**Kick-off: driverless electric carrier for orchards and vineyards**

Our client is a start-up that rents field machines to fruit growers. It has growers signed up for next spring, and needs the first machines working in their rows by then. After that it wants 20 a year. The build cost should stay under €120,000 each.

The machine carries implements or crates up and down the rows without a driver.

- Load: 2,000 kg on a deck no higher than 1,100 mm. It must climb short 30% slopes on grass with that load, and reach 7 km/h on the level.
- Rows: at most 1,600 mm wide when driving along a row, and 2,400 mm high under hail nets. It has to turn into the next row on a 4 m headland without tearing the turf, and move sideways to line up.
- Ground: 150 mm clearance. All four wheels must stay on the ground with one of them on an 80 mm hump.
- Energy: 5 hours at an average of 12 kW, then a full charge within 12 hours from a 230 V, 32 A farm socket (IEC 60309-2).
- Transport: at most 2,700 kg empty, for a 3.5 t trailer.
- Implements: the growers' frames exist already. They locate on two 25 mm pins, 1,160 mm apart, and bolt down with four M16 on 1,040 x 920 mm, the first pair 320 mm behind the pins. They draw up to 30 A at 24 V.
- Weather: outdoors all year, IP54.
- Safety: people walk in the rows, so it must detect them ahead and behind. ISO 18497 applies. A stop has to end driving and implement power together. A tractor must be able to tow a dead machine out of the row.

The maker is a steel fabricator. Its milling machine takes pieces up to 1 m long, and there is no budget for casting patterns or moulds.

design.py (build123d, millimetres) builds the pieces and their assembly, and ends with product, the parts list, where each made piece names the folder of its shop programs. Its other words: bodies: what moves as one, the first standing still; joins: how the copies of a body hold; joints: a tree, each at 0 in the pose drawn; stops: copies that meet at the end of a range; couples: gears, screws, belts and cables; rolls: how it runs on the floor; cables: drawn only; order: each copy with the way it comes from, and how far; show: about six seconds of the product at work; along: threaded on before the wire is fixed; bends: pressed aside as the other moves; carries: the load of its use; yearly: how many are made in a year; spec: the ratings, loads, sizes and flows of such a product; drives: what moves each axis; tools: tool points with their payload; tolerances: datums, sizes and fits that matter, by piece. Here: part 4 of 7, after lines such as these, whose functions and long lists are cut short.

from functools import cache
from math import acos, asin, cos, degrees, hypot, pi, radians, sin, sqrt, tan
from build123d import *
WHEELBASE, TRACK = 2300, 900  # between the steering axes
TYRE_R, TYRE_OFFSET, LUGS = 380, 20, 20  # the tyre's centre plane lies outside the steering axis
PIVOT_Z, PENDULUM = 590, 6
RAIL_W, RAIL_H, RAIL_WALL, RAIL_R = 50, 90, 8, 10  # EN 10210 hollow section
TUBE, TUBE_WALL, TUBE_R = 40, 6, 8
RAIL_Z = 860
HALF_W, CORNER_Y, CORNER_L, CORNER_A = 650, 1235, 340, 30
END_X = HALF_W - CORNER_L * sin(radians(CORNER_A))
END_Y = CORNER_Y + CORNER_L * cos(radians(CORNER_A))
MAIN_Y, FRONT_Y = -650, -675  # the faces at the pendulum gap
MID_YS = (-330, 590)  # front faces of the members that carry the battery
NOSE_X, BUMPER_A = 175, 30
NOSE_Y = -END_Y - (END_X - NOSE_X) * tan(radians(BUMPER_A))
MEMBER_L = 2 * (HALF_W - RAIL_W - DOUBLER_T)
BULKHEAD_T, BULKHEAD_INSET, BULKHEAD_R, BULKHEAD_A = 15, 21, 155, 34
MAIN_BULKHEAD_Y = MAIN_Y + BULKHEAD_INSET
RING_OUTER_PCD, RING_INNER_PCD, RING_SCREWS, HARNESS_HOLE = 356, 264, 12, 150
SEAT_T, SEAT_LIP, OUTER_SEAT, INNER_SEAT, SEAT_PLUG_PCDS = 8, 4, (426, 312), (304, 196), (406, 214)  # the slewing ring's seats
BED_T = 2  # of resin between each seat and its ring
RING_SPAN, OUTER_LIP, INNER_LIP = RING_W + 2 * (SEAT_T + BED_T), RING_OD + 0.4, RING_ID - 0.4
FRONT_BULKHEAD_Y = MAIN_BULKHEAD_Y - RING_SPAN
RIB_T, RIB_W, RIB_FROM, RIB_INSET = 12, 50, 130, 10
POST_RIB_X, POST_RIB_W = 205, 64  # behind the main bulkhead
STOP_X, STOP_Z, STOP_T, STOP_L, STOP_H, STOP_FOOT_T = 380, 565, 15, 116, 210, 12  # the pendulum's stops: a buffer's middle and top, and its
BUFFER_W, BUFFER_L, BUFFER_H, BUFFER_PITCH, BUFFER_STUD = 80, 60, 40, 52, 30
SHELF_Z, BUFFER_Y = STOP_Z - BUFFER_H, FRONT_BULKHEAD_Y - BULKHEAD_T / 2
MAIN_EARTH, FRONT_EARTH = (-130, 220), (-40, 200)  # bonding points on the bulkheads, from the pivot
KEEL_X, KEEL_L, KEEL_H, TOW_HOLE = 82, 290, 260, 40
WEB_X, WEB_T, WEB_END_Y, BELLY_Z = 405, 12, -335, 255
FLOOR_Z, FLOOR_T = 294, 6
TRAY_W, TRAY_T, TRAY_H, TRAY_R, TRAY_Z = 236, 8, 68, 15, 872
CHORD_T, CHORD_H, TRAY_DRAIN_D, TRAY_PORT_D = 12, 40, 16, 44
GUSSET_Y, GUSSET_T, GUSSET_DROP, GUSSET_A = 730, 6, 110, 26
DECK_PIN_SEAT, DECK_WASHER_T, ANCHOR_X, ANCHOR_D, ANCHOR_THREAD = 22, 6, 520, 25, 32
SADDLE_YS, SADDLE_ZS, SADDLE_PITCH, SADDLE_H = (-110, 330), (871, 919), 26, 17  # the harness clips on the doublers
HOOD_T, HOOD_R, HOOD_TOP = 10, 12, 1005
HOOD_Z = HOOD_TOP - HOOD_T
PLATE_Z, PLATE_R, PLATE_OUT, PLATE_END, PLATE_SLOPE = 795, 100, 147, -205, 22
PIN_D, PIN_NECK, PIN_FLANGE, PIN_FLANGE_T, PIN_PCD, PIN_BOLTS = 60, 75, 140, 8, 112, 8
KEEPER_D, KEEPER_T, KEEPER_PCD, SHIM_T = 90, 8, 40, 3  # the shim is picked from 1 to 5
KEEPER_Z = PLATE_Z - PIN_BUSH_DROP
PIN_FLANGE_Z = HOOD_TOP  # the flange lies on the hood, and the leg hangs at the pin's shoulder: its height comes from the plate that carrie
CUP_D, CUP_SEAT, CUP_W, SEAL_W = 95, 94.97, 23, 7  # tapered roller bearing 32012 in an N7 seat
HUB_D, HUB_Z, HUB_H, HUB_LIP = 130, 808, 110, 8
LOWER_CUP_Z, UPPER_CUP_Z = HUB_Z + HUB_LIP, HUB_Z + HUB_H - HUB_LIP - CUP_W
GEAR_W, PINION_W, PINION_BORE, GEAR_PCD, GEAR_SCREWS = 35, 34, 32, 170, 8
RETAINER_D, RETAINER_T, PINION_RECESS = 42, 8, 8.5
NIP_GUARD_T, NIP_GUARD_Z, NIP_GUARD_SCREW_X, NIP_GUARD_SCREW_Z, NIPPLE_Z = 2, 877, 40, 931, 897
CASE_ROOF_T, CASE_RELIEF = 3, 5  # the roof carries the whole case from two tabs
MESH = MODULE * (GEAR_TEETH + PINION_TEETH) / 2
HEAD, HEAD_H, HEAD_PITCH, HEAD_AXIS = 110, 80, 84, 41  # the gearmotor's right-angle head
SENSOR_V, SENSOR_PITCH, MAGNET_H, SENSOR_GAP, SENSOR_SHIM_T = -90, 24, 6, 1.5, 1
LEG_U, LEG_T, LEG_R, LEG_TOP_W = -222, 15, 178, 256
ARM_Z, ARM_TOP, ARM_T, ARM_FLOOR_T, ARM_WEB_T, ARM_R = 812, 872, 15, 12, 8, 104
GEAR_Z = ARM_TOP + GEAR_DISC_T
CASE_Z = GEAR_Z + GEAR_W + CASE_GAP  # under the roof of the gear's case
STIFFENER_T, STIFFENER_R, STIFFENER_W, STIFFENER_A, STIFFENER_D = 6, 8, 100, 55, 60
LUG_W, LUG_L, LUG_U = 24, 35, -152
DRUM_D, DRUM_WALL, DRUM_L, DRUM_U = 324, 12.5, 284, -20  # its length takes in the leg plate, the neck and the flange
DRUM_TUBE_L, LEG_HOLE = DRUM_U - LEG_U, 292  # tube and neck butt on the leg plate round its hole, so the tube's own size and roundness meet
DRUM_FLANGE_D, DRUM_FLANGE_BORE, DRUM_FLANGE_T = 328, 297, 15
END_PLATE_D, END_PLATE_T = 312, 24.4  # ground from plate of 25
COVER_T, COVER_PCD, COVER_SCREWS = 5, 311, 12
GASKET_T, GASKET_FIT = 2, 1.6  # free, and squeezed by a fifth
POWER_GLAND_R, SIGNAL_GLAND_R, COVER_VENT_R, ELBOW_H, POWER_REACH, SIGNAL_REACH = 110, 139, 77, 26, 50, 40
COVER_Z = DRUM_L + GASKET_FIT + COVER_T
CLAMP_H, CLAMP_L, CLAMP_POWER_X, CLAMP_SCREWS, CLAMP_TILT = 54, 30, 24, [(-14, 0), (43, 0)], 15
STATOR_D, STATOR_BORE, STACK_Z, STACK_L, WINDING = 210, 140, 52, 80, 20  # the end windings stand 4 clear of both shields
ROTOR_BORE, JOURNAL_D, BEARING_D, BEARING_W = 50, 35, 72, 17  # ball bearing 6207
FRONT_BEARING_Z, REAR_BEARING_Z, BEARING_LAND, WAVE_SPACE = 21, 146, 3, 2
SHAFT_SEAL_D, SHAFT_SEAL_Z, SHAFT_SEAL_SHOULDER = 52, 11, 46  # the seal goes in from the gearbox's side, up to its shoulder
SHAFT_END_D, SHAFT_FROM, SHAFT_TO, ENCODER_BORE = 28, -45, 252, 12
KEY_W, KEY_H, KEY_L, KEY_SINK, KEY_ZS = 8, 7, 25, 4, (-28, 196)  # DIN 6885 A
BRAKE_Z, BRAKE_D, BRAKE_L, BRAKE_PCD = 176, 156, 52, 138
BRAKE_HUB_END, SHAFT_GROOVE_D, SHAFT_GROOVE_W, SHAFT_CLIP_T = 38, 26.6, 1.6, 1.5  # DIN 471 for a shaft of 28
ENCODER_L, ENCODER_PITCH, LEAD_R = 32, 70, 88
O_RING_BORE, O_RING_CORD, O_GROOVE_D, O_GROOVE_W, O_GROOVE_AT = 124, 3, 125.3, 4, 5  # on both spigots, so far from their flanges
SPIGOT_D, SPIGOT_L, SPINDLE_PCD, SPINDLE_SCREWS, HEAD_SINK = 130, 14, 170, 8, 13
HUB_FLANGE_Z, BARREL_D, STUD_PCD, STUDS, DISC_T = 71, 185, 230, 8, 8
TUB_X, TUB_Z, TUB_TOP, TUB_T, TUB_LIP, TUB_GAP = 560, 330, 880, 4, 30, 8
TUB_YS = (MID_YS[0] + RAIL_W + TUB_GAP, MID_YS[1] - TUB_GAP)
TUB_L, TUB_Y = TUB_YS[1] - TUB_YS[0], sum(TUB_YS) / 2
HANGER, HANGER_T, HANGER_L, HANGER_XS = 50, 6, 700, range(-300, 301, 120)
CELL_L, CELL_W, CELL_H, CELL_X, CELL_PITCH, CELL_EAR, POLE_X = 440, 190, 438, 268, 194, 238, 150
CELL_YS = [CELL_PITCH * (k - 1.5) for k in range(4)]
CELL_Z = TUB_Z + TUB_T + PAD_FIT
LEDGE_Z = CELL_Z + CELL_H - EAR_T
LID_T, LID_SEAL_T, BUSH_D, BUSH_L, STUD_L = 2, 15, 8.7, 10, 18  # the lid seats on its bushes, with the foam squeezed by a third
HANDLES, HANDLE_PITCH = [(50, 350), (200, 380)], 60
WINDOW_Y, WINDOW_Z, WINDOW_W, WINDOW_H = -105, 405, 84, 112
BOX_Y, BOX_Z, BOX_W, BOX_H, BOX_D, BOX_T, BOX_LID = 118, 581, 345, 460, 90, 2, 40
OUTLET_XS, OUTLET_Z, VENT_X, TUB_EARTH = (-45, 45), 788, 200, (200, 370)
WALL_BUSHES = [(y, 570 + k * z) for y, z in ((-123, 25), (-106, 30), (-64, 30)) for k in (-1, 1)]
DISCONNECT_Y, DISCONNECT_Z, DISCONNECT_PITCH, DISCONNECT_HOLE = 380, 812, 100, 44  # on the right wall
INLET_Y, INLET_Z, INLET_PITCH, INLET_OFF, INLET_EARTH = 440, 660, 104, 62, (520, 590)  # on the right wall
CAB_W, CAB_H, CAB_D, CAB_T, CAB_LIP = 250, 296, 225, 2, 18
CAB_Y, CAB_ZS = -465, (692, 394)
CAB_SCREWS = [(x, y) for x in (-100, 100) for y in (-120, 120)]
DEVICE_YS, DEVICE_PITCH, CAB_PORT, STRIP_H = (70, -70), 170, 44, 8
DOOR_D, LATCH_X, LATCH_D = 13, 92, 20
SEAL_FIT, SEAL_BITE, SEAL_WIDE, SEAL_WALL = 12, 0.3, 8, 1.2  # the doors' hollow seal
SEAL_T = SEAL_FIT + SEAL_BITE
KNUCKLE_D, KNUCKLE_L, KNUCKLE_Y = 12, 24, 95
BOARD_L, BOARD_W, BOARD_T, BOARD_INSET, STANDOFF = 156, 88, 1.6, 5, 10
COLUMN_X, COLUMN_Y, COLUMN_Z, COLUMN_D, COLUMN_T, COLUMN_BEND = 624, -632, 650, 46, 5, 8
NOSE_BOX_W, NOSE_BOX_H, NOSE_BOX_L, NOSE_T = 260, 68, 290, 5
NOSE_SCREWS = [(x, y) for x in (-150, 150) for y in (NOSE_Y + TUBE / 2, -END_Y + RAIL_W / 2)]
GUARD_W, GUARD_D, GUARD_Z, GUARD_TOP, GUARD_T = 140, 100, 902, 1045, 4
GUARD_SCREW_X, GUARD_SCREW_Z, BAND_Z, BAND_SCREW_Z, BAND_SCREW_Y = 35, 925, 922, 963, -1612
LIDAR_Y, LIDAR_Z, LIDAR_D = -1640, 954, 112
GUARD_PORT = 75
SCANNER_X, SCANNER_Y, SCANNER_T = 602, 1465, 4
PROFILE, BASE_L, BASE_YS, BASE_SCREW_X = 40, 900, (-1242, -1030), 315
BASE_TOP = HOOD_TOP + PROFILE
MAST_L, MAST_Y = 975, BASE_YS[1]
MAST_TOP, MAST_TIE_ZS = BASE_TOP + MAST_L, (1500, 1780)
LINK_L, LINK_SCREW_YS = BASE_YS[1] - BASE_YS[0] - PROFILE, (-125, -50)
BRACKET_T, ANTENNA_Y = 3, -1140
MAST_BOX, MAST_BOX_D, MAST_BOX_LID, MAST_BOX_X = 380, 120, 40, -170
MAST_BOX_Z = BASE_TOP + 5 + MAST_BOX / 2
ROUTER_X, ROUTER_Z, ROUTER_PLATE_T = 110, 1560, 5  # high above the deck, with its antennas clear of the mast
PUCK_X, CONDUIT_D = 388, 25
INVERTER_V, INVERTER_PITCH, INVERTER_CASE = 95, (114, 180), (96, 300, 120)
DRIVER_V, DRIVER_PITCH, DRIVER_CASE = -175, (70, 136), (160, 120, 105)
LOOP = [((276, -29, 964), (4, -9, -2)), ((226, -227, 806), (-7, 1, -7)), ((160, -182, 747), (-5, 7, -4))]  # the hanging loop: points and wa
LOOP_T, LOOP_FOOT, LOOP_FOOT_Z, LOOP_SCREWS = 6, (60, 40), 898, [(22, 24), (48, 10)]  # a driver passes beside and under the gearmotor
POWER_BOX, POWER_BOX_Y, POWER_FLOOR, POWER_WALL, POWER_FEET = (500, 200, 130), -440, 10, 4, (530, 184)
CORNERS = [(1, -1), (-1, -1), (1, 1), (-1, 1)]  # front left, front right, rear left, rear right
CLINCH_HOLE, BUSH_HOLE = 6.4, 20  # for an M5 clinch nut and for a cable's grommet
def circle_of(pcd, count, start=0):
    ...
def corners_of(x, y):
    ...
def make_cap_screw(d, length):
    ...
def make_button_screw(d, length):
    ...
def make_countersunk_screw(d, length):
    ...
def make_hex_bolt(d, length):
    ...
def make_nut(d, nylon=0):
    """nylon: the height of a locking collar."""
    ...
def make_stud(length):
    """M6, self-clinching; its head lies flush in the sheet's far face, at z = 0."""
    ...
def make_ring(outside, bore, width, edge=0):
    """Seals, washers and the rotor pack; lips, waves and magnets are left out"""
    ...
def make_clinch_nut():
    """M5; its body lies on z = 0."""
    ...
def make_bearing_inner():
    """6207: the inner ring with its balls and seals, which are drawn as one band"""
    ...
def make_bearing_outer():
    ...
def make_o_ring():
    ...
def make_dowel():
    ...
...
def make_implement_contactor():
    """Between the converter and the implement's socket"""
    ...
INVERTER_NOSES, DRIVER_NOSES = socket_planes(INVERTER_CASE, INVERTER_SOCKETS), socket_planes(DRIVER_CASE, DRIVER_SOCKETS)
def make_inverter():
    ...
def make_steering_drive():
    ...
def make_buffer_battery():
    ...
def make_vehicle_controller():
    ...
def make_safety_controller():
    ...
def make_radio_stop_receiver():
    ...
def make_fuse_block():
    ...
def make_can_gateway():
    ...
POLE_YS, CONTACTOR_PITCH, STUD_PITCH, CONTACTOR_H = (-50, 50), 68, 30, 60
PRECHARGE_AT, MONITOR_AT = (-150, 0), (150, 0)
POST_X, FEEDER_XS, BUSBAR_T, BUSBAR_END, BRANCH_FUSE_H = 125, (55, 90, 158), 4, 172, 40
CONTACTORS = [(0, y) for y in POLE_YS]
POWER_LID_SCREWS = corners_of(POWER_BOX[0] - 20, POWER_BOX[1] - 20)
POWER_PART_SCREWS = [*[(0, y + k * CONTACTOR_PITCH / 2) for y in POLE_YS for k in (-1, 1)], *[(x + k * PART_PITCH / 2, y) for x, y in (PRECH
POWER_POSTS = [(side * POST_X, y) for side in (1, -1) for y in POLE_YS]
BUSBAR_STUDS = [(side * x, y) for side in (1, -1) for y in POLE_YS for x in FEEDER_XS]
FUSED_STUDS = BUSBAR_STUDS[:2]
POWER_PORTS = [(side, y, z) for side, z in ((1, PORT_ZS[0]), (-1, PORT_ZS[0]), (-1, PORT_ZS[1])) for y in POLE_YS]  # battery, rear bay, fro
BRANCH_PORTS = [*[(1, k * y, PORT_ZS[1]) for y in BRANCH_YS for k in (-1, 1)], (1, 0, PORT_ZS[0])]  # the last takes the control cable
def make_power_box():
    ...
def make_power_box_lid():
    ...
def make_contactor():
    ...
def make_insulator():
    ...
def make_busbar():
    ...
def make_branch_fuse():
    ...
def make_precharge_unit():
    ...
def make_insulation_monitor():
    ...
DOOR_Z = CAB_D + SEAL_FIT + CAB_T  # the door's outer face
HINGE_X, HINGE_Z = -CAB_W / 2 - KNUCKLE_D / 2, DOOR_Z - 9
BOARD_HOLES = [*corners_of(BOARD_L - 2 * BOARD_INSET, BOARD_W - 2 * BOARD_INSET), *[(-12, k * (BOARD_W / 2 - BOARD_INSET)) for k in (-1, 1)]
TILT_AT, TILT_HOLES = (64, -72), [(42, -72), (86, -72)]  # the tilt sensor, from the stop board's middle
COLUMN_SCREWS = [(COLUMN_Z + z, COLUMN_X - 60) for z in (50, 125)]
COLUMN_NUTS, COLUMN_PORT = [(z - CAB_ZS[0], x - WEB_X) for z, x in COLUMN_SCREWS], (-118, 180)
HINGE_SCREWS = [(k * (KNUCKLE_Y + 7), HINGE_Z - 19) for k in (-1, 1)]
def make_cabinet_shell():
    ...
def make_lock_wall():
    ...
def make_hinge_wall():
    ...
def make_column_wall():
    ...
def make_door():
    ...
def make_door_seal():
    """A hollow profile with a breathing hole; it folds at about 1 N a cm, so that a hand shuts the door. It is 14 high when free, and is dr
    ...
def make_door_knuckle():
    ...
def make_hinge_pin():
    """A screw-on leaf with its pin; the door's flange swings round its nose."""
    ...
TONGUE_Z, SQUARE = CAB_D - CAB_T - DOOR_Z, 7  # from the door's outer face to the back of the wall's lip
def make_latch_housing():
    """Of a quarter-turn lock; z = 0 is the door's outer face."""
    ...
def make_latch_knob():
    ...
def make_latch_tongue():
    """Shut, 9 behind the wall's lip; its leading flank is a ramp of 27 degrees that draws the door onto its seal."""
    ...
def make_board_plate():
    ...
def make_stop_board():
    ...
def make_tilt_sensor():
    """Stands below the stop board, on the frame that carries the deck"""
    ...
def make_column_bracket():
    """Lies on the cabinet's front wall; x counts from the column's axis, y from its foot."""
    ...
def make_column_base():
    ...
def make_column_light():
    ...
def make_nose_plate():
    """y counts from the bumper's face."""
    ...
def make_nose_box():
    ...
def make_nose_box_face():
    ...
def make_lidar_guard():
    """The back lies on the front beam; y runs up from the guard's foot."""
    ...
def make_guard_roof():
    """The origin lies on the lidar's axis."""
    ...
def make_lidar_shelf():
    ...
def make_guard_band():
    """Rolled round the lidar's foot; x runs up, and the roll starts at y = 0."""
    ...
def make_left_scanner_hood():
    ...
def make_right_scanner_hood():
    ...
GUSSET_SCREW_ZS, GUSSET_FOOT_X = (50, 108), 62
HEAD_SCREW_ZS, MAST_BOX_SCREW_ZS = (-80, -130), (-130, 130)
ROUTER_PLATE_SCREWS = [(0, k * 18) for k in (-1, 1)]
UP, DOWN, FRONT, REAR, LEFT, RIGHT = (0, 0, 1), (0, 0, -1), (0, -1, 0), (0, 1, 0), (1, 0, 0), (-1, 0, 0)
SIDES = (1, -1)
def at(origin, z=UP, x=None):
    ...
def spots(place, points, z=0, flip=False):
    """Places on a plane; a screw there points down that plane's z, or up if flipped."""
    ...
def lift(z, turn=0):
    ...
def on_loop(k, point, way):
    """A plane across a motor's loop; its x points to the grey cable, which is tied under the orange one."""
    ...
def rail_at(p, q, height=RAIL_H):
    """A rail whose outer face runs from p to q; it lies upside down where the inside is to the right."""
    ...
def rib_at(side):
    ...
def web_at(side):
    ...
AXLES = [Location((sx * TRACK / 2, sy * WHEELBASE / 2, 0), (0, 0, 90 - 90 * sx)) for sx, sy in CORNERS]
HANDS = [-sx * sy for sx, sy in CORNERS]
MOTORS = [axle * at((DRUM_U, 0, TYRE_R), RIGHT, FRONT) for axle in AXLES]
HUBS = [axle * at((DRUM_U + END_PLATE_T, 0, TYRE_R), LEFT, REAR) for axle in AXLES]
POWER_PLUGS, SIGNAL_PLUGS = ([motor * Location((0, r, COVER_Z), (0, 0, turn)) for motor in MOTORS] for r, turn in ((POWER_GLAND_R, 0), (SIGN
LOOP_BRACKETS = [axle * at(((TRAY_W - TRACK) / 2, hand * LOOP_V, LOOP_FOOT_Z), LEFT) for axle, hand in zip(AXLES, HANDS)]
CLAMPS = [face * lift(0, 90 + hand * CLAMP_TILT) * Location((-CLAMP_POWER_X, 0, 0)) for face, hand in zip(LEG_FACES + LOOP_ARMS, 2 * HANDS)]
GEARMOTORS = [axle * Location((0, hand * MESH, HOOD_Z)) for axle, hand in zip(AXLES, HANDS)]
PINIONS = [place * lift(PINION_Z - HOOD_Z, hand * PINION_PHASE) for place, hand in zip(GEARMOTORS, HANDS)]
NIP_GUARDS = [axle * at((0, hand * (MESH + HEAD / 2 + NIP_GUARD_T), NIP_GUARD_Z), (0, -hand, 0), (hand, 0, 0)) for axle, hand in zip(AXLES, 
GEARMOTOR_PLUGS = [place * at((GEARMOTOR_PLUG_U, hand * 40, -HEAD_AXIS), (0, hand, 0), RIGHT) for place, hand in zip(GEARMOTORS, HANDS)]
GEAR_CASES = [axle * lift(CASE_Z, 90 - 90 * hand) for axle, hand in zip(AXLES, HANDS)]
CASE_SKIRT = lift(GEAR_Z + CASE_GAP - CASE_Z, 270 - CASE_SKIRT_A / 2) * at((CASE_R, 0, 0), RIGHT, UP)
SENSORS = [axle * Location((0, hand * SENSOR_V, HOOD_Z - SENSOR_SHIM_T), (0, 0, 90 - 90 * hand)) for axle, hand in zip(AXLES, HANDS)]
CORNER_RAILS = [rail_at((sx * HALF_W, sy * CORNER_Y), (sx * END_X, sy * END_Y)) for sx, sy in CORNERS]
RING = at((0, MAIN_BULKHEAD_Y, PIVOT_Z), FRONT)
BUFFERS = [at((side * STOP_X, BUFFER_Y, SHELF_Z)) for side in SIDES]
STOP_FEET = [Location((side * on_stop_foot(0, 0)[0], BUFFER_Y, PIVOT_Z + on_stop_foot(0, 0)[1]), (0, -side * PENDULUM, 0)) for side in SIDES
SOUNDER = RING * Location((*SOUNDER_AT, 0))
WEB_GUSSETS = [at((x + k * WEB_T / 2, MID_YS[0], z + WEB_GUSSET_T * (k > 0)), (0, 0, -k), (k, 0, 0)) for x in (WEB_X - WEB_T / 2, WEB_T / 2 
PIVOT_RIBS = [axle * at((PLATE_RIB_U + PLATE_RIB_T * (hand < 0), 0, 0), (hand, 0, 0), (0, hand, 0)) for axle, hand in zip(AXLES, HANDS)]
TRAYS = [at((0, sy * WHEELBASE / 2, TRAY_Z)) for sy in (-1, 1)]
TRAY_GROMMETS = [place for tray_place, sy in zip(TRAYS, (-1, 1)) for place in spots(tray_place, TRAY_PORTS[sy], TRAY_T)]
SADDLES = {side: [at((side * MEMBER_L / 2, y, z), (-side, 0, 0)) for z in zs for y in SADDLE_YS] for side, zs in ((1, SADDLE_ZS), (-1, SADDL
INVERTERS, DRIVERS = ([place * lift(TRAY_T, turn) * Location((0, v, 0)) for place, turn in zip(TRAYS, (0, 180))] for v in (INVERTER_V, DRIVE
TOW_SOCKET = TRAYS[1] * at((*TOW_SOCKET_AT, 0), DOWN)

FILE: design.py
LEAD_CLIPS = [at((-MEMBER_L / 2, y, SADDLE_ZS[1]), LEFT) for y in SADDLE_YS]
TUB = at((0, TUB_Y, TUB_Z))
TUB_FRONT = at((0, TUB_YS[0], TUB_Z), REAR, RIGHT)
MODULES = [TUB * Location((side * CELL_X, y, CELL_Z - TUB_Z)) for side in SIDES for y in CELL_YS]
MANAGER, LID = at((0, TUB_Y, LEDGE_Z)), at((0, TUB_Y, TUB_TOP + BUSH_L))
ENTRY = at((TUB_X - TUB_T, WINDOW_Y, WINDOW_Z), RIGHT, FRONT)
OUTLETS, TUB_PLUG = spots(TUB_FRONT, [(-x, OUTLET_Z - TUB_Z) for x in OUTLET_XS], 0, True), at((0, TUB_YS[0], OUTLET_Z), FRONT, DOWN)
RIGHT_WALL = [at((-TUB_X, y, z), RIGHT) for y, z in RIGHT_WALL_STUDS]
DISCONNECT, INLET = at((-TUB_X, DISCONNECT_Y, DISCONNECT_Z), RIGHT, UP), at((-TUB_X, INLET_Y, INLET_Z), RIGHT, FRONT)
BONDS = [*spots(TUB_FRONT, [TUB_EARTH], 0, True), *spots(RING, [MAIN_EARTH], -BULKHEAD_T, True), *spots(RING, [FRONT_EARTH], RING_SPAN + BULKHEAD_T)]
BOXES = [at((side * TUB_X, BOX_Y, BOX_Z), (side, 0, 0), (0, side, 0)) for side in SIDES]
BOX_SOCKETS = [box * at((BOX_WALL_X, BOX_SOCKET_Y, BOX_PORT_Z), LEFT) for box in BOXES]
CABINETS = [at((side * WEB_X, CAB_Y, z), (side, 0, 0)) for side in SIDES for z in CAB_ZS]
DEVICES = [cabinet * Location((0, y, CAB_T)) for cabinet in CABINETS for y in DEVICE_YS]
HINGES = [cabinet * at((HINGE_X, k * KNUCKLE_Y, HINGE_Z), (0, k, 0), (-k, 0, 0)) for cabinet in CABINETS for k in SIDES]
LATCHES = [cabinet * Location((LATCH_X, 0, DOOR_Z)) for cabinet in CABINETS]
HINGE_WALLS = [cabinet * at((-CAB_W / 2, 0, 0), LEFT, REAR) for cabinet in CABINETS]
COLUMN_BRACKET, COLUMN = at((COLUMN_X, CAB_Y - CAB_W / 2, COLUMN_Z), FRONT), at((COLUMN_X, COLUMN_Y, COLUMN_Z))
POWER = at((0, POWER_BOX_Y, FLOOR_Z + FLOOR_T))
POWER_LID, STUD_Z = POWER * lift(POWER_BOX[2]), POWER_FLOOR + CONTACTOR_H

POWER_GLANDS, BRANCH_GLANDS = ([POWER * at((side * POWER_BOX[0] / 2, y, z), (side, 0, 0)) for side, y, z in ports] for ports in (POWER_PORTS, BRANCH_PORTS))
GUARD = at((0, -END_Y, GUARD_Z), FRONT)
SCANNERS = [at((side * SCANNER_X, SCANNER_Y, RAIL_Z), DOWN, RIGHT) for side in SIDES]
BASE_BARS = [at((-BASE_L / 2, y, HOOD_TOP + PROFILE / 2), LEFT) for y in BASE_YS]
BASE_SCREWS = [(side * BASE_SCREW_X, y) for y in BASE_YS for side in SIDES]
MAST_GUSSET = at((PROFILE / 2, MAST_Y, BASE_TOP), LEFT)
MAST_HEAD = at((0, MAST_Y - PROFILE / 2, MAST_TOP), FRONT)
MAST_CABINET = at((MAST_BOX_X, MAST_Y - PROFILE / 2, MAST_BOX_Z), FRONT)
ANTENNA = at((0, ANTENNA_Y, MAST_TOP))
ROUTER_PLATE = at((0, MAST_Y - PROFILE / 2, ROUTER_Z), FRONT)
ROUTER = ROUTER_PLATE * Location((ROUTER_X, 0, ROUTER_PLATE_T))
SLOT_PLACES = [*spots(MAST_GUSSET, [(0, z) for z in GUSSET_SCREW_ZS]), at((GUSSET_FOOT_X, MAST_Y, BASE_TOP), UP, REAR),
               *spots(MAST_HEAD, [(0, z) for z in HEAD_SCREW_ZS]),
               *spots(MAST_CABINET, [(-MAST_BOX_X, z) for z in MAST_BOX_SCREW_ZS]), at((PUCK_X, MAST_Y, BASE_TOP), UP, REAR),
               *[at((PROFILE / 2, MAST_Y + y, BASE_TOP - PROFILE / 2), LEFT, UP) for y in LINK_SCREW_YS],
               *spots(ROUTER_PLATE, ROUTER_PLATE_SCREWS)]
BASE_LINK = at((0, BASE_YS[0] + PROFILE / 2, BASE_TOP - PROFILE / 2), REAR)


def plugs_on(bay, size, *names):
    """The places of a bay's plugs with that thread: all of them, or those of the named sockets."""
    return [drive[bay] * plane.location * lift(POLE_NOSE[0]) for drive, noses in ((INVERTERS, INVERTER_NOSES), (DRIVERS, DRIVER_NOSES))
            for name, (thread_d, plane) in noses.items() if thread_d == size and (not names or name in names)]


DRIVE_PLUGS = {name: [place for bay in (0, 1) for place in plugs_on(bay, *which)] for name, which in {
    "Battery plug": (25,), "Motor plug": (23, ("motor", 1), ("motor", -1)), "Loom plug": (23, "loom"), "Link plug": (17,), "Sensor plug": (12,)}.items()}


def copies(piece, places):
    return [place * piece for place in places]


def on_each(frames, piece, *places):
    """One copy at each of the places in each of the frames."""
    return [frame * place * piece for frame in frames for place in places or [Location()]]


def screwed(frames, screw, points, z, flip=False):
    return [place * screw for frame in frames for place in spots(frame, points, z, flip)]


if __name__ == "__main__":
    assembly = Compound(children=[
        rail_at((-HALF_W, MAIN_Y), (HALF_W, MAIN_Y)) * make_head_member(),  # Head member-1
        *copies(make_long_rail(), [rail_at((s * HALF_W, MAIN_Y), (s * HALF_W, CORNER_Y)) for s in SIDES]),  # Long rail
        *copies(make_rail_doubler(), [at((x, 0, 0), LEFT) for x in (MEMBER_L / 2, RAIL_W - HALF_W)]),  # Rail doubler
        *copies(make_cross_member(), [at((-MEMBER_L / 2, y, RAIL_Z)) for y in MID_YS]),  # Cross member
        *copies(make_anchor_bush(), [at((s * ANCHOR_X, y + RAIL_W / 2, RAIL_Z)) for y in MID_YS for s in SIDES]),  # Anchor bush
        CORNER_RAILS[2] * make_rear_left_corner_rail(),  # Rear left corner rail-1
        CORNER_RAILS[3] * make_rear_right_corner_rail(),  # Rear right corner rail-1
        rail_at((END_X, END_Y), (-END_X, END_Y)) * make_rear_beam(),  # Rear beam-1
        RING * lift(-BULKHEAD_T) * make_main_bulkhead(),  # Main bulkhead-1
        RING * make_outer_ring_seat(),  # Outer ring seat-1
        *copies(make_bulkhead_post(), [at((s * POST_RIB_X - RIB_T / 2, MAIN_BULKHEAD_Y + BULKHEAD_T, PIVOT_Z), LEFT) for s in SIDES]),  # Bulkhead post
        at((-WEB_X, MAIN_BULKHEAD_Y - TUBE, BELLY_Z)) * make_sill(),  # Sill-1
        *copies(make_pendulum_stop(), [at((s * STOP_X + STOP_T / 2, MAIN_BULKHEAD_Y, SHELF_Z - STOP_T), RIGHT, FRONT) for s in SIDES]),  # Pendulum stop
        *copies(make_stop_shelf(), [BUFFERS[0] * lift(-STOP_T), BUFFERS[1] * at((0, 0, 0), DOWN, RIGHT)]),  # Stop shelf
        *on_each(BUFFERS, make_stop_buffer()),  # Stop buffer
        *screwed(BUFFERS, make_nut(10, 3), circle_of(BUFFER_PITCH, 2), -STOP_T, True),  # Buffer nut
        SOUNDER * make_sounder(),  # Sounder-1
        *screwed([SOUNDER], make_nut(16), [(0, 0)], -BULKHEAD_T, True),  # Sounder nut
        *copies(make_web(), [at((x, 0, 0), LEFT) for x in (WEB_X - WEB_T, -WEB_X)]),  # Web
        *on_each(WEB_GUSSETS, make_web_gusset()),  # Web gusset
        POWER * lift(-FLOOR_T) * make_floor(),  # Floor-1
        TRAYS[1] * make_rear_tray(),  # Rear tray-1
        at((-BULKHEAD_T / 2, END_Y, RAIL_Z), LEFT) * make_tow_eye(),  # Tow eye-1
        AXLES[2] * lift(HOOD_Z) * make_rear_left_hood(),  # Rear left hood-1
        AXLES[3] * lift(HOOD_Z) * make_rear_right_hood(),  # Rear right hood-1
        at((HALF_W, GUSSET_Y + GUSSET_T, RAIL_Z), FRONT, RIGHT) * make_left_rear_gusset(),  # Left rear gusset-1
        at((-HALF_W, GUSSET_Y + GUSSET_T, RAIL_Z), FRONT, RIGHT) * make_right_rear_gusset(),  # Right rear gusset-1
        SCANNERS[0] * make_left_scanner_hood(),  # Left scanner hood-1
        SCANNERS[1] * make_right_scanner_hood(),  # Right scanner hood-1

        at((HALF_W, FRONT_Y, RAIL_Z), UP, RIGHT) * make_pendulum_beam(),  # Pendulum beam-1
        *copies(make_short_rail(), [rail_at((s * HALF_W, FRONT_Y), (s * HALF_W, -CORNER_Y)) for s in SIDES]),  # Short rail
        CORNER_RAILS[0] * make_front_left_corner_rail(),  # Front left corner rail-1
        CORNER_RAILS[1] * make_front_right_corner_rail(),  # Front right corner rail-1
        rail_at((-END_X, -END_Y), (END_X, -END_Y)) * make_front_beam(),  # Front beam-1
        at((-NOSE_X, NOSE_Y, RAIL_Z)) * make_bumper_nose(),  # Bumper nose-1
        *copies(make_bumper_wing(), [rail_at((s * NOSE_X, NOSE_Y), (s * END_X, -END_Y), TUBE) for s in SIDES]),  # Bumper wing
        RING * lift(RING_SPAN) * make_front_bulkhead(),  # Front bulkhead-1
        *screwed([RING], make_inner_ring_seat(), [(0, 0)], RING_SPAN, True),  # Inner ring seat
        *copies(make_bulkhead_rib(), map(rib_at, SIDES)),  # Bulkhead rib
        *on_each(STOP_FEET, make_stop_foot()),  # Stop foot
        *copies(make_keel(), [at((x, FRONT_BULKHEAD_Y - BULKHEAD_T, RAIL_Z), RIGHT, FRONT) for x in (KEEL_X + RIB_T, -KEEL_X)]),  # Keel
        TRAYS[0] * make_front_tray(),  # Front tray-1
        *copies(make_tray_chord(), [at((s * (TRAY_W / 2 - TRAY_T - CHORD_T / 2), RAIL_W - END_Y, TRAY_Z + TRAY_H - CHORD_H / 2), UP, REAR) for s in SIDES]),  # Tray chord
        AXLES[0] * lift(HOOD_Z) * make_front_left_hood(),  # Front left hood-1
        AXLES[1] * lift(HOOD_Z) * make_front_right_hood(),  # Front right hood-1
        *on_each(AXLES[::3], make_pivot_plate(), lift(PLATE_Z)),  # Pivot plate
        *on_each(AXLES[1:3], make_mirrored_pivot_plate(), lift(PLATE_Z)),  # Mirrored pivot plate
        *on_each(PIVOT_RIBS, make_pivot_rib()),  # Pivot rib
        *on_each(AXLES, make_kingpin_bush(), lift(PLATE_Z)),  # Kingpin bush
        RING * lift(SEAT_T) * make_outer_ring_bed(),  # Outer ring bed-1
        RING * lift(RING_SPAN - SEAT_T - BED_T) * make_inner_ring_bed(),  # Inner ring bed-1
        RING * lift(SEAT_T + BED_T) * make_slewing_outer_ring(),  # Slewing outer ring-1
        RING * lift(SEAT_T + BED_T) * make_slewing_inner_ring(),  # Slewing inner ring-1
        *screwed([RING], make_cap_screw(12, 45), circle_of(RING_OUTER_PCD, RING_SCREWS, 15), -BULKHEAD_T, True),  # Ring screw
        *screwed([RING], make_cap_screw(12, 45), circle_of(RING_INNER_PCD, RING_SCREWS), RING_SPAN + BULKHEAD_T),  # Ring screw
        *on_each([RING], make_grommet(HARNESS_HOLE, BULKHEAD_T), at((0, 0, -BULKHEAD_T), DOWN), lift(RING_SPAN + BULKHEAD_T)),  # Harness grommet
        *on_each(TRAY_GROMMETS, make_grommet(TRAY_PORT_D, 12)),  # Tray grommet
        TOW_SOCKET * make_panel_socket(),  # Tow socket-1
        *on_each(SADDLES[1], make_saddle(12)),  # Loom clip
        *on_each(SADDLES[-1], make_saddle(14)),  # Feeder clip
        *on_each(LEAD_CLIPS, make_saddle(5)),  # Lead clip
        *on_each(SADDLES[1] + SADDLES[-1] + LEAD_CLIPS, make_cap_screw(5, 25), lift(SADDLE_H)),  # Clip screw

        *on_each(AXLES, make_leg_plate(), at((LEG_U, 0, TYRE_R), RIGHT, FRONT)),  # Leg plate
        *on_each(AXLES, make_leg_stiffener(), at((LEG_BACK - STIFFENER_D, 0, TYRE_R), LEFT)),  # Leg stiffener
        *on_each(AXLES, make_arm_top(), lift(LEG_TOP)),  # Arm top
        *on_each(AXLES, make_arm_floor(), lift(ARM_Z)),  # Arm floor
        *on_each(AXLES, make_arm_web(), *map(web_at, SIDES)),  # Arm web
        *on_each(AXLES, make_stop_lug(), Location((LUG_U, 0, ARM_Z - ARM_T))),  # Stop lug
        *on_each(AXLES, make_leg_hub(), lift(HUB_Z)),  # Leg hub
        *on_each(MOTORS, make_drum()),  # Drum
        *on_each(MOTORS, make_drum_neck(), lift(DRUM_TUBE_L + LEG_T)),  # Drum neck
        *on_each(MOTORS, make_drum_flange(), lift(DRUM_L - DRUM_FLANGE_T)),  # Drum flange
        *on_each(MOTORS, make_drum_end_plate(), lift(-END_PLATE_T)),  # Drum end plate
        *on_each(MOTORS, make_cover_gasket(), lift(DRUM_L + (GASKET_FIT - GASKET_T) / 2)),  # Cover gasket
        *on_each(MOTORS, make_motor_cover(), lift(COVER_Z - COVER_T)),  # Motor cover
        *screwed(MOTORS, make_button_screw(6, 14), circle_of(COVER_PCD, COVER_SCREWS, 15), COVER_Z),  # Cover screw
        *on_each(POWER_PLUGS, make_power_elbow()),  # Power plug
        *screwed(POWER_PLUGS, make_lock_nut(25, 30, 5), [(0, 0)], -COVER_T, True),  # Power plug nut
        *on_each([*SIGNAL_PLUGS, TUB_PLUG], make_signal_elbow()),  # Signal plug
        *screwed(SIGNAL_PLUGS, make_lock_nut(12, 15, 3), [(0, 0)], -COVER_T, True),  # Signal plug nut
        *screwed([TUB_PLUG], make_lock_nut(12, 15, 3), [(0, 0)], -TUB_T, True),  # Signal plug nut
        *screwed(MOTORS, make_cover_vent(), [(0, COVER_VENT_R)], COVER_Z),  # Cover vent
        *on_each(LOOP_BRACKETS[::3], make_loop_bracket()),  # Loop bracket
        *on_each(LOOP_BRACKETS[1:3], make_mirrored_loop_bracket()),  # Mirrored loop bracket
        *[bracket * Location((hand * v, z, LOOP_T)) * make_cap_screw(6, 12) for bracket, hand in zip(LOOP_BRACKETS, HANDS) for v, z in LOOP_SCREWS],  # Loop bracket screw
        *on_each(CLAMPS, make_cable_clamp()),  # Cable clamp
        *screwed(CLAMPS, make_cap_screw(6, 60), CLAMP_SCREWS, CLAMP_H),  # Clamp screw
        *copies(make_loop_tie(), [on_loop(k, *LOOP[-1]).location for k in range(4)]),  # Loop tie

        *on_each(AXLES, make_kingpin()),  # Kingpin
        *on_each(AXLES, make_kingpin_shim(), lift(PLATE_Z + HOOD_T)),  # Kingpin shim
        *screwed(AXLES, make_hex_bolt(10, 20), circle_of(PIN_PCD, PIN_BOLTS, 22.5), PIN_FLANGE_Z + PIN_FLANGE_T),  # Kingpin bolt
        *on_each(AXLES, make_keeper(), at((0, 0, KEEPER_Z), DOWN)),  # Keeper
        *screwed(AXLES, make_countersunk_screw(10, 25), circle_of(KEEPER_PCD, 3), KEEPER_Z - KEEPER_T, True),  # Keeper screw
        *on_each(AXLES, make_bearing_cup(), lift(LOWER_CUP_Z), at((0, 0, UPPER_CUP_Z + CUP_W), DOWN)),  # Kingpin bearing outer ring
        *on_each(AXLES, make_bearing_cone(), lift(LOWER_CUP_Z), at((0, 0, UPPER_CUP_Z + CUP_W), DOWN)),  # Kingpin bearing inner ring
        *on_each(AXLES, make_bearing_sleeve(), lift(LOWER_CUP_Z + CUP_W)),  # Bearing sleeve
        *on_each(AXLES, make_seal_ring(), lift(PLATE_Z + HOOD_T + SHIM_T)),  # Seal ring
        *on_each(AXLES, make_ring(CUP_D, PIN_NECK, SEAL_W), lift(HUB_Z + 0.5), lift(HUB_Z + HUB_H - SEAL_W - 0.5)),  # Kingpin seal
        *on_each(AXLES, make_ring(HUB_D, 100, MAGNET_H), lift(HUB_Z + HUB_H)),  # Steering encoder ring
        *on_each(AXLES, make_gear_disc(), lift(ARM_TOP)),  # Gear disc
        *on_each(AXLES, make_steering_gear(), lift(GEAR_Z)),  # Steering gear
        *screwed(AXLES, make_cap_screw(10, 50), circle_of(GEAR_PCD, GEAR_SCREWS, 22.5), GEAR_Z + GEAR_W),  # Gear screw
        *on_each(PINIONS, make_pinion()),  # Pinion
        *on_each(PINIONS, make_pinion_retainer(), at((0, 0, PINION_RECESS), DOWN)),  # Pinion retainer
        *on_each(PINIONS, make_countersunk_screw(8, 20), at((0, 0, PINION_RECESS - RETAINER_T), DOWN)),  # Retainer screw
        *on_each(NIP_GUARDS, make_nip_guard()),  # Nip guard
        *screwed(NIP_GUARDS, make_cap_screw(5, 12), [(k * NIP_GUARD_SCREW_X, NIP_GUARD_SCREW_Z - NIP_GUARD_Z) for k in SIDES], 0, True),  # Nip guard screw
        *screwed(NIP_GUARDS, make_grease_nipple(), [(0, NIPPLE_Z - NIP_GUARD_Z)], 0, True),  # Grease nipple
        *on_each(GEAR_CASES, make_gear_case_roof()),  # Gear case roof
        *on_each(GEAR_CASES, make_gear_case_skirt(), CASE_SKIRT),  # Gear case skirt
        *on_each(GEAR_CASES, make_cap_screw(5, 12), *[at((k * NIP_GUARD_SCREW_X, MESH - HEAD / 2 - CASE_ROOF_T, NIP_GUARD_SCREW_Z - CASE_Z), FRONT) for k in SIDES]),  # Gear case screw
        *on_each(PINIONS, make_gearmotor_shaft()),  # Gearmotor shaft
        *on_each(GEARMOTORS, make_steering_gearmotor()),  # Steering gearmotor
        *on_each(GEARMOTOR_PLUGS, make_gearmotor_plug()),  # Gearmotor plug
        *screwed(GEARMOTORS, make_countersunk_screw(10, 25), corners_of(HEAD_PITCH, HEAD_PITCH), HOOD_T),  # Gearmotor screw
        *on_each(SENSORS, make_angle_sensor()),  # Steering encoder head
        *on_each(SENSORS, make_encoder_shim()),  # Encoder shim
        *screwed(SENSORS, make_countersunk_screw(5, 20), circle_of(SENSOR_PITCH, 2), HOOD_T + SENSOR_SHIM_T),  # Encoder head screw

        *on_each(MOTORS, make_front_shield()),  # Front shield
        *on_each(MOTORS, make_ring(SHAFT_SEAL_D, JOURNAL_D, SEAL_W), lift(SHAFT_SEAL_Z)),  # Shaft seal
        *on_each(MOTORS, make_motor_housing()),  # Motor housing
        *on_each(MOTORS, make_stator()),  # Stator
        *on_each(MOTORS, make_dowel(), DOWEL_PLANE.location),  # Stator dowel
        *on_each(MOTORS, make_ring(STATOR_BORE - 2, ROTOR_BORE, STACK_L, 0.5), lift(STACK_Z)),  # Rotor
        *on_each(MOTORS, make_rotor_shaft()),  # Rotor shaft
        *on_each(MOTORS, make_key(), *[at((SHAFT_END_D / 2 - KEY_SINK, 0, z), LEFT, UP) for z in KEY_ZS]),  # Key
        *on_each(MOTORS, make_bearing_inner(), lift(FRONT_BEARING_Z), lift(REAR_BEARING_Z)),  # Motor bearing inner ring
        *on_each(MOTORS, make_bearing_outer(), lift(FRONT_BEARING_Z), lift(REAR_BEARING_Z)),  # Motor bearing outer ring
        *on_each(MOTORS, make_ring(BEARING_D - 1, 61, WAVE_SPACE), lift(REAR_BEARING_Z + BEARING_W)),  # Wave washer
        *on_each(MOTORS, make_rear_shield()),  # Rear shield
        *screwed(MOTORS, make_cap_screw(8, 170), THROUGH_HOLES, BRAKE_Z),  # Shield screw
        *screwed(MOTORS, make_cap_screw(8, 190), TIE_HOLES, BRAKE_Z),  # Tie screw
        *on_each(MOTORS, make_o_ring(), lift(-O_GROOVE_AT), lift(O_GROOVE_AT - END_PLATE_T)),  # Spigot O-ring
        *on_each(MOTORS, make_brake(), lift(BRAKE_Z)),  # Brake
        *on_each(MOTORS, make_brake_disc(), lift(BRAKE_Z)),  # Brake disc
        *on_each(MOTORS, make_shaft_clip(), lift(BRAKE_Z + BRAKE_HUB_END)),  # Shaft circlip
        *screwed(MOTORS, make_cap_screw(8, 70), circle_of(BRAKE_PCD, 3, 30), BRAKE_Z + BRAKE_L),  # Brake screw
        *on_each(MOTORS, make_encoder(), lift(BRAKE_Z + BRAKE_L)),  # Motor encoder
        *on_each(MOTORS, make_encoder_hub(), lift(SHAFT_TO)),  # Motor encoder hub
        *on_each(MOTORS, make_cap_screw(4, 12), lift(SHAFT_TO + 3)),  # Encoder hub screw
        *screwed(MOTORS, make_cap_screw(4, 10), circle_of(ENCODER_PITCH, 2), BRAKE_Z + BRAKE_L + 3),  # Encoder screw
        *on_each(HUBS, make_gearbox_spindle()),  # Gearbox spindle
        *on_each(HUBS, make_gearbox_hub()),  # Gearbox hub
        *on_each(HUBS, make_gearbox_sun(), lift(0, 180)),  # Gearbox sun
        *screwed(MOTORS, make_cap_screw(12, 30), circle_of(SPINDLE_PCD, SPINDLE_SCREWS, 22.5), -HEAD_SINK),  # Spindle screw
        *on_each(AXLES, make_rim(), at((TYRE_OFFSET, 0, TYRE_R), LEFT)),  # Rim
        *copies(make_tyre(), [at((sx * (TRACK / 2 + TYRE_OFFSET), sy * WHEELBASE / 2, TYRE_R), LEFT, FRONT) for sx, sy in CORNERS]),  # Tyre

        *screwed(HUBS, make_nut(16), circle_of(STUD_PCD, STUDS), HUB_FLANGE_Z + DISC_T),  # Wheel nut

        *on_each(INVERTERS, make_inverter()),  # Inverter
        *screwed(INVERTERS, make_cap_screw(6, 14), corners_of(*INVERTER_PITCH), 6),  # Inverter screw
        *on_each(DRIVERS, make_steering_drive()),  # Steering drive
        *screwed(DRIVERS, make_cap_screw(6, 12), corners_of(*DRIVER_PITCH), 4),  # Drive screw
        *on_each(DRIVE_PLUGS["Motor plug"], plug(23)),  # Motor plug
        *on_each(DRIVE_PLUGS["Loom plug"], plug(23)),  # Loom plug
        *on_each(DRIVE_PLUGS["Link plug"], plug(17)),  # Link plug
        *on_each(DRIVE_PLUGS["Sensor plug"], plug(12)),  # Sensor plug

        TUB * make_tub(),  # Tub-1
        TUB_FRONT * make_tub_front(),  # Tub front-1
        at((0, TUB_YS[1], TUB_Z), FRONT) * make_tub_back(),  # Tub back-1
        at((-TUB_T / 2, TUB_Y, TUB_Z + TUB_T), LEFT) * make_tub_spine(),  # Tub spine-1
        *copies(make_hanger(), [at((0, y, RAIL_Z), DOWN, x) for y, x in zip(TUB_YS, (LEFT, RIGHT))]),  # Hanger
        *copies(make_hex_bolt(8, 16), [at((x, y + RAIL_W / 2, RAIL_Z - HANGER_T), DOWN) for y in MID_YS for x in HANGER_XS]),  # Hanger bolt
        *copies(make_module_ledge(), [at((s * (TUB_X - TUB_T), TUB_Y, LEDGE_Z), DOWN, (0, -s, 0)) for s in SIDES]),  # Module ledge
        at((RAIL_H / 2, TUB_YS[0] + TUB_T, LEDGE_Z - RAIL_W), UP, REAR) * make_module_beam(),  # Module beam-1
        *screwed([TUB], make_module_pad(), [(s * CELL_X, 0) for s in SIDES], TUB_T),  # Module pad
        *on_each(MODULES, make_battery_module()),  # Battery module
        *screwed(MODULES, make_cap_screw(8, 12), CELL_SCREWS, CELL_H),  # Module screw
        MANAGER * make_battery_manager(),  # Battery manager-1
        *screwed([MANAGER], make_cap_screw(5, 10), MANAGER_SCREWS, 3),  # Manager screw
        MANAGER * Location((0, PACK_SWITCH_Y, 0)) * make_pack_switch(),  # Pack switch-1
        MANAGER * Location((0, MAIN_FUSE_Y, 0)) * make_main_fuse(),  # Main fuse-1
        *screwed([MANAGER], make_cap_screw(5, 12), PACK_SCREWS, 4),  # Pack screw
        *on_each(OUTLETS, make_battery_socket()),  # Battery socket
        *on_each(OUTLETS, make_battery_plug(), lift(POLE_NOSE[0])),  # Battery plug
        *on_each(DRIVE_PLUGS["Battery plug"], make_battery_plug()),  # Battery plug
        *on_each(RIGHT_WALL, make_stud(STUD_L), lift(-TUB_T)),  # Wall stud
        DISCONNECT * make_service_disconnect(),  # Service disconnect-1
        INLET * make_charge_inlet(),  # Charge inlet-1
        *on_each(RIGHT_WALL[:4], make_nut(6, 1.8), lift(4)),  # Wall nut
        *on_each(RIGHT_WALL[4:], make_nut(6, 1.8)),  # Wall nut
        *copies(make_wall_bush(), [at((TUB_X - TUB_T, y, z), RIGHT) for y, z in WALL_BUSHES]),  # Wall bush
        *screwed([TUB_FRONT], make_battery_vent(), [(VENT_X, OUTLET_Z - TUB_Z)], 0, True),  # Battery vent
        BONDS[0] * lift(-TUB_T) * make_stud(STUD_L),  # Earth stud-1
        BONDS[0] * make_nut(6, 1.8),  # Earth nut-1
        *on_each(BONDS[1:], make_hex_bolt(6, 12)),  # Earth screw
        *screwed([ENTRY], make_stud(STUD_L + 2), WINDOW_STUDS, -TUB_T),  # Window stud
        ENTRY * lift((GASKET_FIT - GASKET_T) / 2) * make_window_gasket(),  # Window gasket-1
        ENTRY * lift(GASKET_FIT) * make_window_plate(),  # Window plate-1
        *screwed([ENTRY], make_nut(6, 1.8), WINDOW_STUDS, GASKET_FIT + 6),  # Window nut
        *screwed([LID], make_lid_bush(), LID_SCREWS, -BUSH_L - TUB_T),  # Lid bush
        LID * lift(-LID_SEAL_T) * make_lid_gasket(),  # Lid gasket-1
        LID * make_battery_lid(),  # Battery lid-1
        *screwed([LID], make_button_screw(6, 10), LID_SCREWS, LID_T),  # Lid screw
        *screwed([LID], make_lid_handle(), HANDLES, LID_T),  # Lid handle
        *screwed(spots(LID, HANDLES), make_ring(10, 5.3, 1), circle_of(HANDLE_PITCH, 2), 0, True),  # Handle sealing washer
        *screwed(spots(LID, HANDLES), make_cap_screw(5, 12), circle_of(HANDLE_PITCH, 2), -1, True),  # Handle screw
        *screwed(BOXES, make_stud(STUD_L), ALL_BOX_STUDS, -TUB_T),  # Box stud
        *on_each(BOXES, make_side_box()),  # Side box
        *on_each(BOXES, make_grommet(BOX_PORT_D, 6), *[at((s * BOX_WALL_X, y, BOX_PORT_Z), (s, 0, 0)) for s, y in BOX_PORTS]),  # Box grommet
        BOX_SOCKETS[1] * make_grommet(BOX_PORT_D, 6),  # Box grommet-5
        BOX_SOCKETS[0] * make_panel_socket(),  # Implement socket-1
        *screwed(BOX_SOCKETS[:1], make_lock_nut(BOX_PORT_D, 38, 6), [(0, 0)], -BOX_T, True),  # Socket nut
        *screwed([TOW_SOCKET], make_lock_nut(BOX_PORT_D, 38, 6), [(0, 0)], -TRAY_T, True),  # Socket nut
        *on_each(BOXES, make_clinch_nut(), *[at((x, k * (BOX_WALL_Y - BOX_T), BOX_LID_Z), (0, -k, 0)) for k in SIDES for x in BOX_LID_XS]),  # Box clinch nut
        *screwed(BOXES, make_nut(6, 1.8), [*BOX_STUDS, BOX_EARTH_STUD], BOX_T),  # Box nut
        BOXES[0] * lift(BOX_T) * make_converter(),  # Converter-1
        BOXES[1] * lift(BOX_T) * make_charger(),  # Charger-1
        *screwed(BOXES, make_nut(6, 1.8), BOX_UNIT_STUDS, BOX_T + 4),  # Unit nut
        *screwed(BOXES[:1], make_stud(16), SWITCH_STUDS, 0),  # Contactor stud
        BOXES[0] * Location((0, SWITCH_Y, BOX_T)) * make_implement_contactor(),  # Implement contactor-1
        *screwed(BOXES[:1], make_nut(6, 1.8), SWITCH_STUDS, BOX_T + 4),  # Unit nut
        BOXES[0] * at((0, 0, BOX_D), DOWN) * make_side_box_lid(),  # Side box lid-1
        BOXES[1] * at((0, 0, BOX_D), DOWN) * make_charger_lid(),  # Charger lid-1
        BOXES[1] * lift(BOX_D - BOX_T - DUCT_T) * make_fan_duct(),  # Fan duct-1
        *on_each(BOXES, make_button_screw(5, 8), *[at((x, k * BOX_H / 2, BOX_LID_Z), (0, k, 0)) for k in SIDES for x in BOX_LID_XS]),  # Box lid screw

        POWER * make_power_box(),  # Power box-1
        *screwed([POWER], make_cap_screw(6, 12), corners_of(*POWER_FEET), 6),  # Power box screw
        *screwed([POWER], make_contactor(), CONTACTORS, POWER_FLOOR),  # Contactor
        *screwed([POWER], make_precharge_unit(), [PRECHARGE_AT], POWER_FLOOR),  # Precharge unit
        *screwed([POWER], make_insulation_monitor(), [MONITOR_AT], POWER_FLOOR),  # Insulation monitor
        *screwed([POWER], make_cap_screw(5, 12), POWER_PART_SCREWS, POWER_FLOOR + 4),  # Power part screw
        *screwed([POWER], make_insulator(), POWER_POSTS, POWER_FLOOR),  # Insulator
        *on_each([POWER], make_busbar(), *[Location((0, y, STUD_Z), (0, 0, turn)) for turn in (0, 180) for y in POLE_YS]),  # Busbar
        *screwed([POWER], make_stud(12), BUSBAR_STUDS, STUD_Z),  # Busbar stud
        *screwed([POWER], make_nut(6, 1.8), [stud for stud in BUSBAR_STUDS if stud not in FUSED_STUDS], STUD_Z + BUSBAR_T),  # Feeder nut
        *screwed([POWER], make_branch_fuse(), FUSED_STUDS[:1], STUD_Z + BUSBAR_T),  # Converter fuse
        *screwed([POWER], make_branch_fuse(), FUSED_STUDS[1:], STUD_Z + BUSBAR_T),  # Charger fuse
        *screwed([POWER], make_nut(8, 2.4), POWER_POSTS, STUD_Z + BUSBAR_T),  # Busbar nut
        *screwed(spots(POWER, CONTACTORS), make_cap_screw(8, 14), circle_of(STUD_PITCH, 2), STUD_Z + BUSBAR_T),  # Terminal screw
        POWER_LID * make_power_box_lid(),  # Power box lid-1
        *screwed([POWER_LID], make_cap_screw(5, 16), POWER_LID_SCREWS, 6),  # Power lid screw
        *on_each(POWER_GLANDS, make_gland(25, 30, 28, 14)),  # Gland
        *on_each(BRANCH_GLANDS, make_gland(16, 20, 22, 10)),  # Branch gland

        *on_each(CABINETS, make_cabinet_shell()),  # Cabinet shell
        *on_each(CABINETS, make_lock_wall(), at((CAB_W / 2, 0, 0), RIGHT, FRONT)),  # Lock wall
        HINGE_WALLS[0] * make_column_wall(),  # Column wall-1
        *on_each(HINGE_WALLS[1:], make_hinge_wall()),  # Hinge wall
        *screwed(HINGE_WALLS, make_clinch_nut(), HINGE_SCREWS, CAB_T),  # Cabinet clinch nut
        *screwed(HINGE_WALLS[:1], make_clinch_nut(), COLUMN_NUTS, CAB_T),  # Cabinet clinch nut
        *screwed(CABINETS, make_cap_screw(8, 12), CAB_SCREWS, CAB_T),  # Cabinet screw
        *on_each(CABINETS, make_grommet(CAB_PORT, CAB_T + WEB_T + 2), lift(CAB_T)),  # Cabinet grommet
        *on_each(CABINETS, make_door(), at((0, 0, DOOR_Z), DOWN)),  # Door
        *on_each(CABINETS, make_door_seal(), lift(CAB_D + SEAL_FIT - SEAL_T)),  # Door seal
        *on_each(HINGES, make_door_knuckle(), lift(-KNUCKLE_L - 0.5)),  # Door knuckle
        *on_each(HINGES, make_hinge_pin()),  # Hinge pin
        *screwed(HINGE_WALLS, make_cap_screw(5, 16), HINGE_SCREWS, -KNUCKLE_D, True),  # Hinge screw
        *on_each(LATCHES, make_latch_housing()),  # Latch housing
        *on_each(LATCHES, make_latch_knob()),  # Latch knob
        *screwed(LATCHES, make_lock_nut(LATCH_D, 24, 5), [(0, 0)], -CAB_T, True),  # Latch nut
        *on_each(LATCHES, make_latch_tongue(), lift(TONGUE_Z)),  # Latch tongue
        *screwed(LATCHES, make_cap_screw(5, 10), [(0, 0)], TONGUE_Z - 4, True),  # Tongue screw
        DEVICES[0] * make_board_plate(),  # Board plate-1
        *screwed(DEVICES[:1], make_ring(4.2, 3, STANDOFF), BOARD_HOLES + TILT_HOLES, 0),  # Standoff
        DEVICES[0] * lift(STANDOFF) * make_stop_board(),  # Stop board-1
        DEVICES[0] * Location((*TILT_AT, STANDOFF)) * make_tilt_sensor(),  # Tilt sensor-1
        *screwed(DEVICES[:1], make_cap_screw(3, 6), BOARD_HOLES + TILT_HOLES, STANDOFF + BOARD_T),  # Board screw
        *screwed(DEVICES[:1], make_cap_screw(5, 10), circle_of(DEVICE_PITCH, 2), CAB_T),  # Board plate screw
        DEVICES[1] * make_safety_controller(),  # Safety controller-1
        *on_each(DEVICES[2:4], make_buffer_battery()),  # Buffer battery
        DEVICES[4] * make_vehicle_controller(),  # Vehicle controller-1
        DEVICES[5] * make_radio_stop_receiver(),  # Radio stop receiver-1
        DEVICES[6] * make_fuse_block(),  # Fuse block-1
        DEVICES[7] * make_can_gateway(),  # CAN gateway-1
        *screwed(DEVICES[1:], make_cap_screw(5, 12), circle_of(DEVICE_PITCH, 2), 4),  # Device screw
        COLUMN_BRACKET * make_column_bracket(),  # Column bracket-1
        *screwed([COLUMN_BRACKET], make_button_screw(5, 10), [(x - COLUMN_X, z - COLUMN_Z) for z, x in COLUMN_SCREWS], COLUMN_T),  # Column screw
        *screwed(HINGE_WALLS[:1], make_gland(12, 15, 18, 6), [COLUMN_PORT], 0, True),  # Signal gland
        *screwed(HINGE_WALLS[:1], make_lock_nut(12, 15, 3), [COLUMN_PORT], CAB_T),  # Gland nut
        COLUMN * make_column_base(),  # Signal column base-1
        COLUMN * lift(46) * make_column_light(),  # Green light-1
        COLUMN * lift(83) * make_column_light(),  # Amber light-1
        COLUMN * lift(120) * make_column_light(),  # Red light-1
        *screwed([COLUMN], make_nut(16), [(0, 0)], -COLUMN_T, True),  # Column nut

        at((0, NOSE_Y, RAIL_Z - NOSE_T)) * make_nose_plate(),  # Nose plate-1
        at((0, NOSE_Y + 8, RAIL_Z - NOSE_T - NOSE_BOX_H)) * make_nose_box(),  # Nose box-1
        at((0, NOSE_Y + 24, RAIL_Z - NOSE_T - NOSE_BOX_H), FRONT) * make_nose_box_face(),  # Nose box face-1
        *screwed([Location()], make_hex_bolt(6, 12), NOSE_SCREWS, RAIL_Z - NOSE_T, True),  # Nose bolt
        GUARD * make_lidar_guard(),  # Lidar guard-1
        *screwed([GUARD], make_cap_screw(8, 12), [(s * GUARD_SCREW_X, GUARD_SCREW_Z - GUARD_Z) for s in SIDES], GUARD_T),  # Guard screw
        *screwed([GUARD], make_grommet(BUSH_HOLE, 6), [(0, GUARD_PORT)], 0, True),  # Lidar grommet
        at((0, LIDAR_Y, GUARD_TOP)) * make_guard_roof(),  # Guard roof-1
        at((0, LIDAR_Y, LIDAR_Z - GUARD_T)) * make_lidar_shelf(),  # Lidar shelf-1
        at((-GUARD_W / 2 - BRACKET_T, LIDAR_Y, BAND_Z), LEFT, UP) * make_guard_band(),  # Guard band-1
        *copies(make_button_screw(4, 8), [at((s * (GUARD_W / 2 + BRACKET_T), BAND_SCREW_Y, BAND_SCREW_Z), (s, 0, 0)) for s in SIDES]),  # Band screw
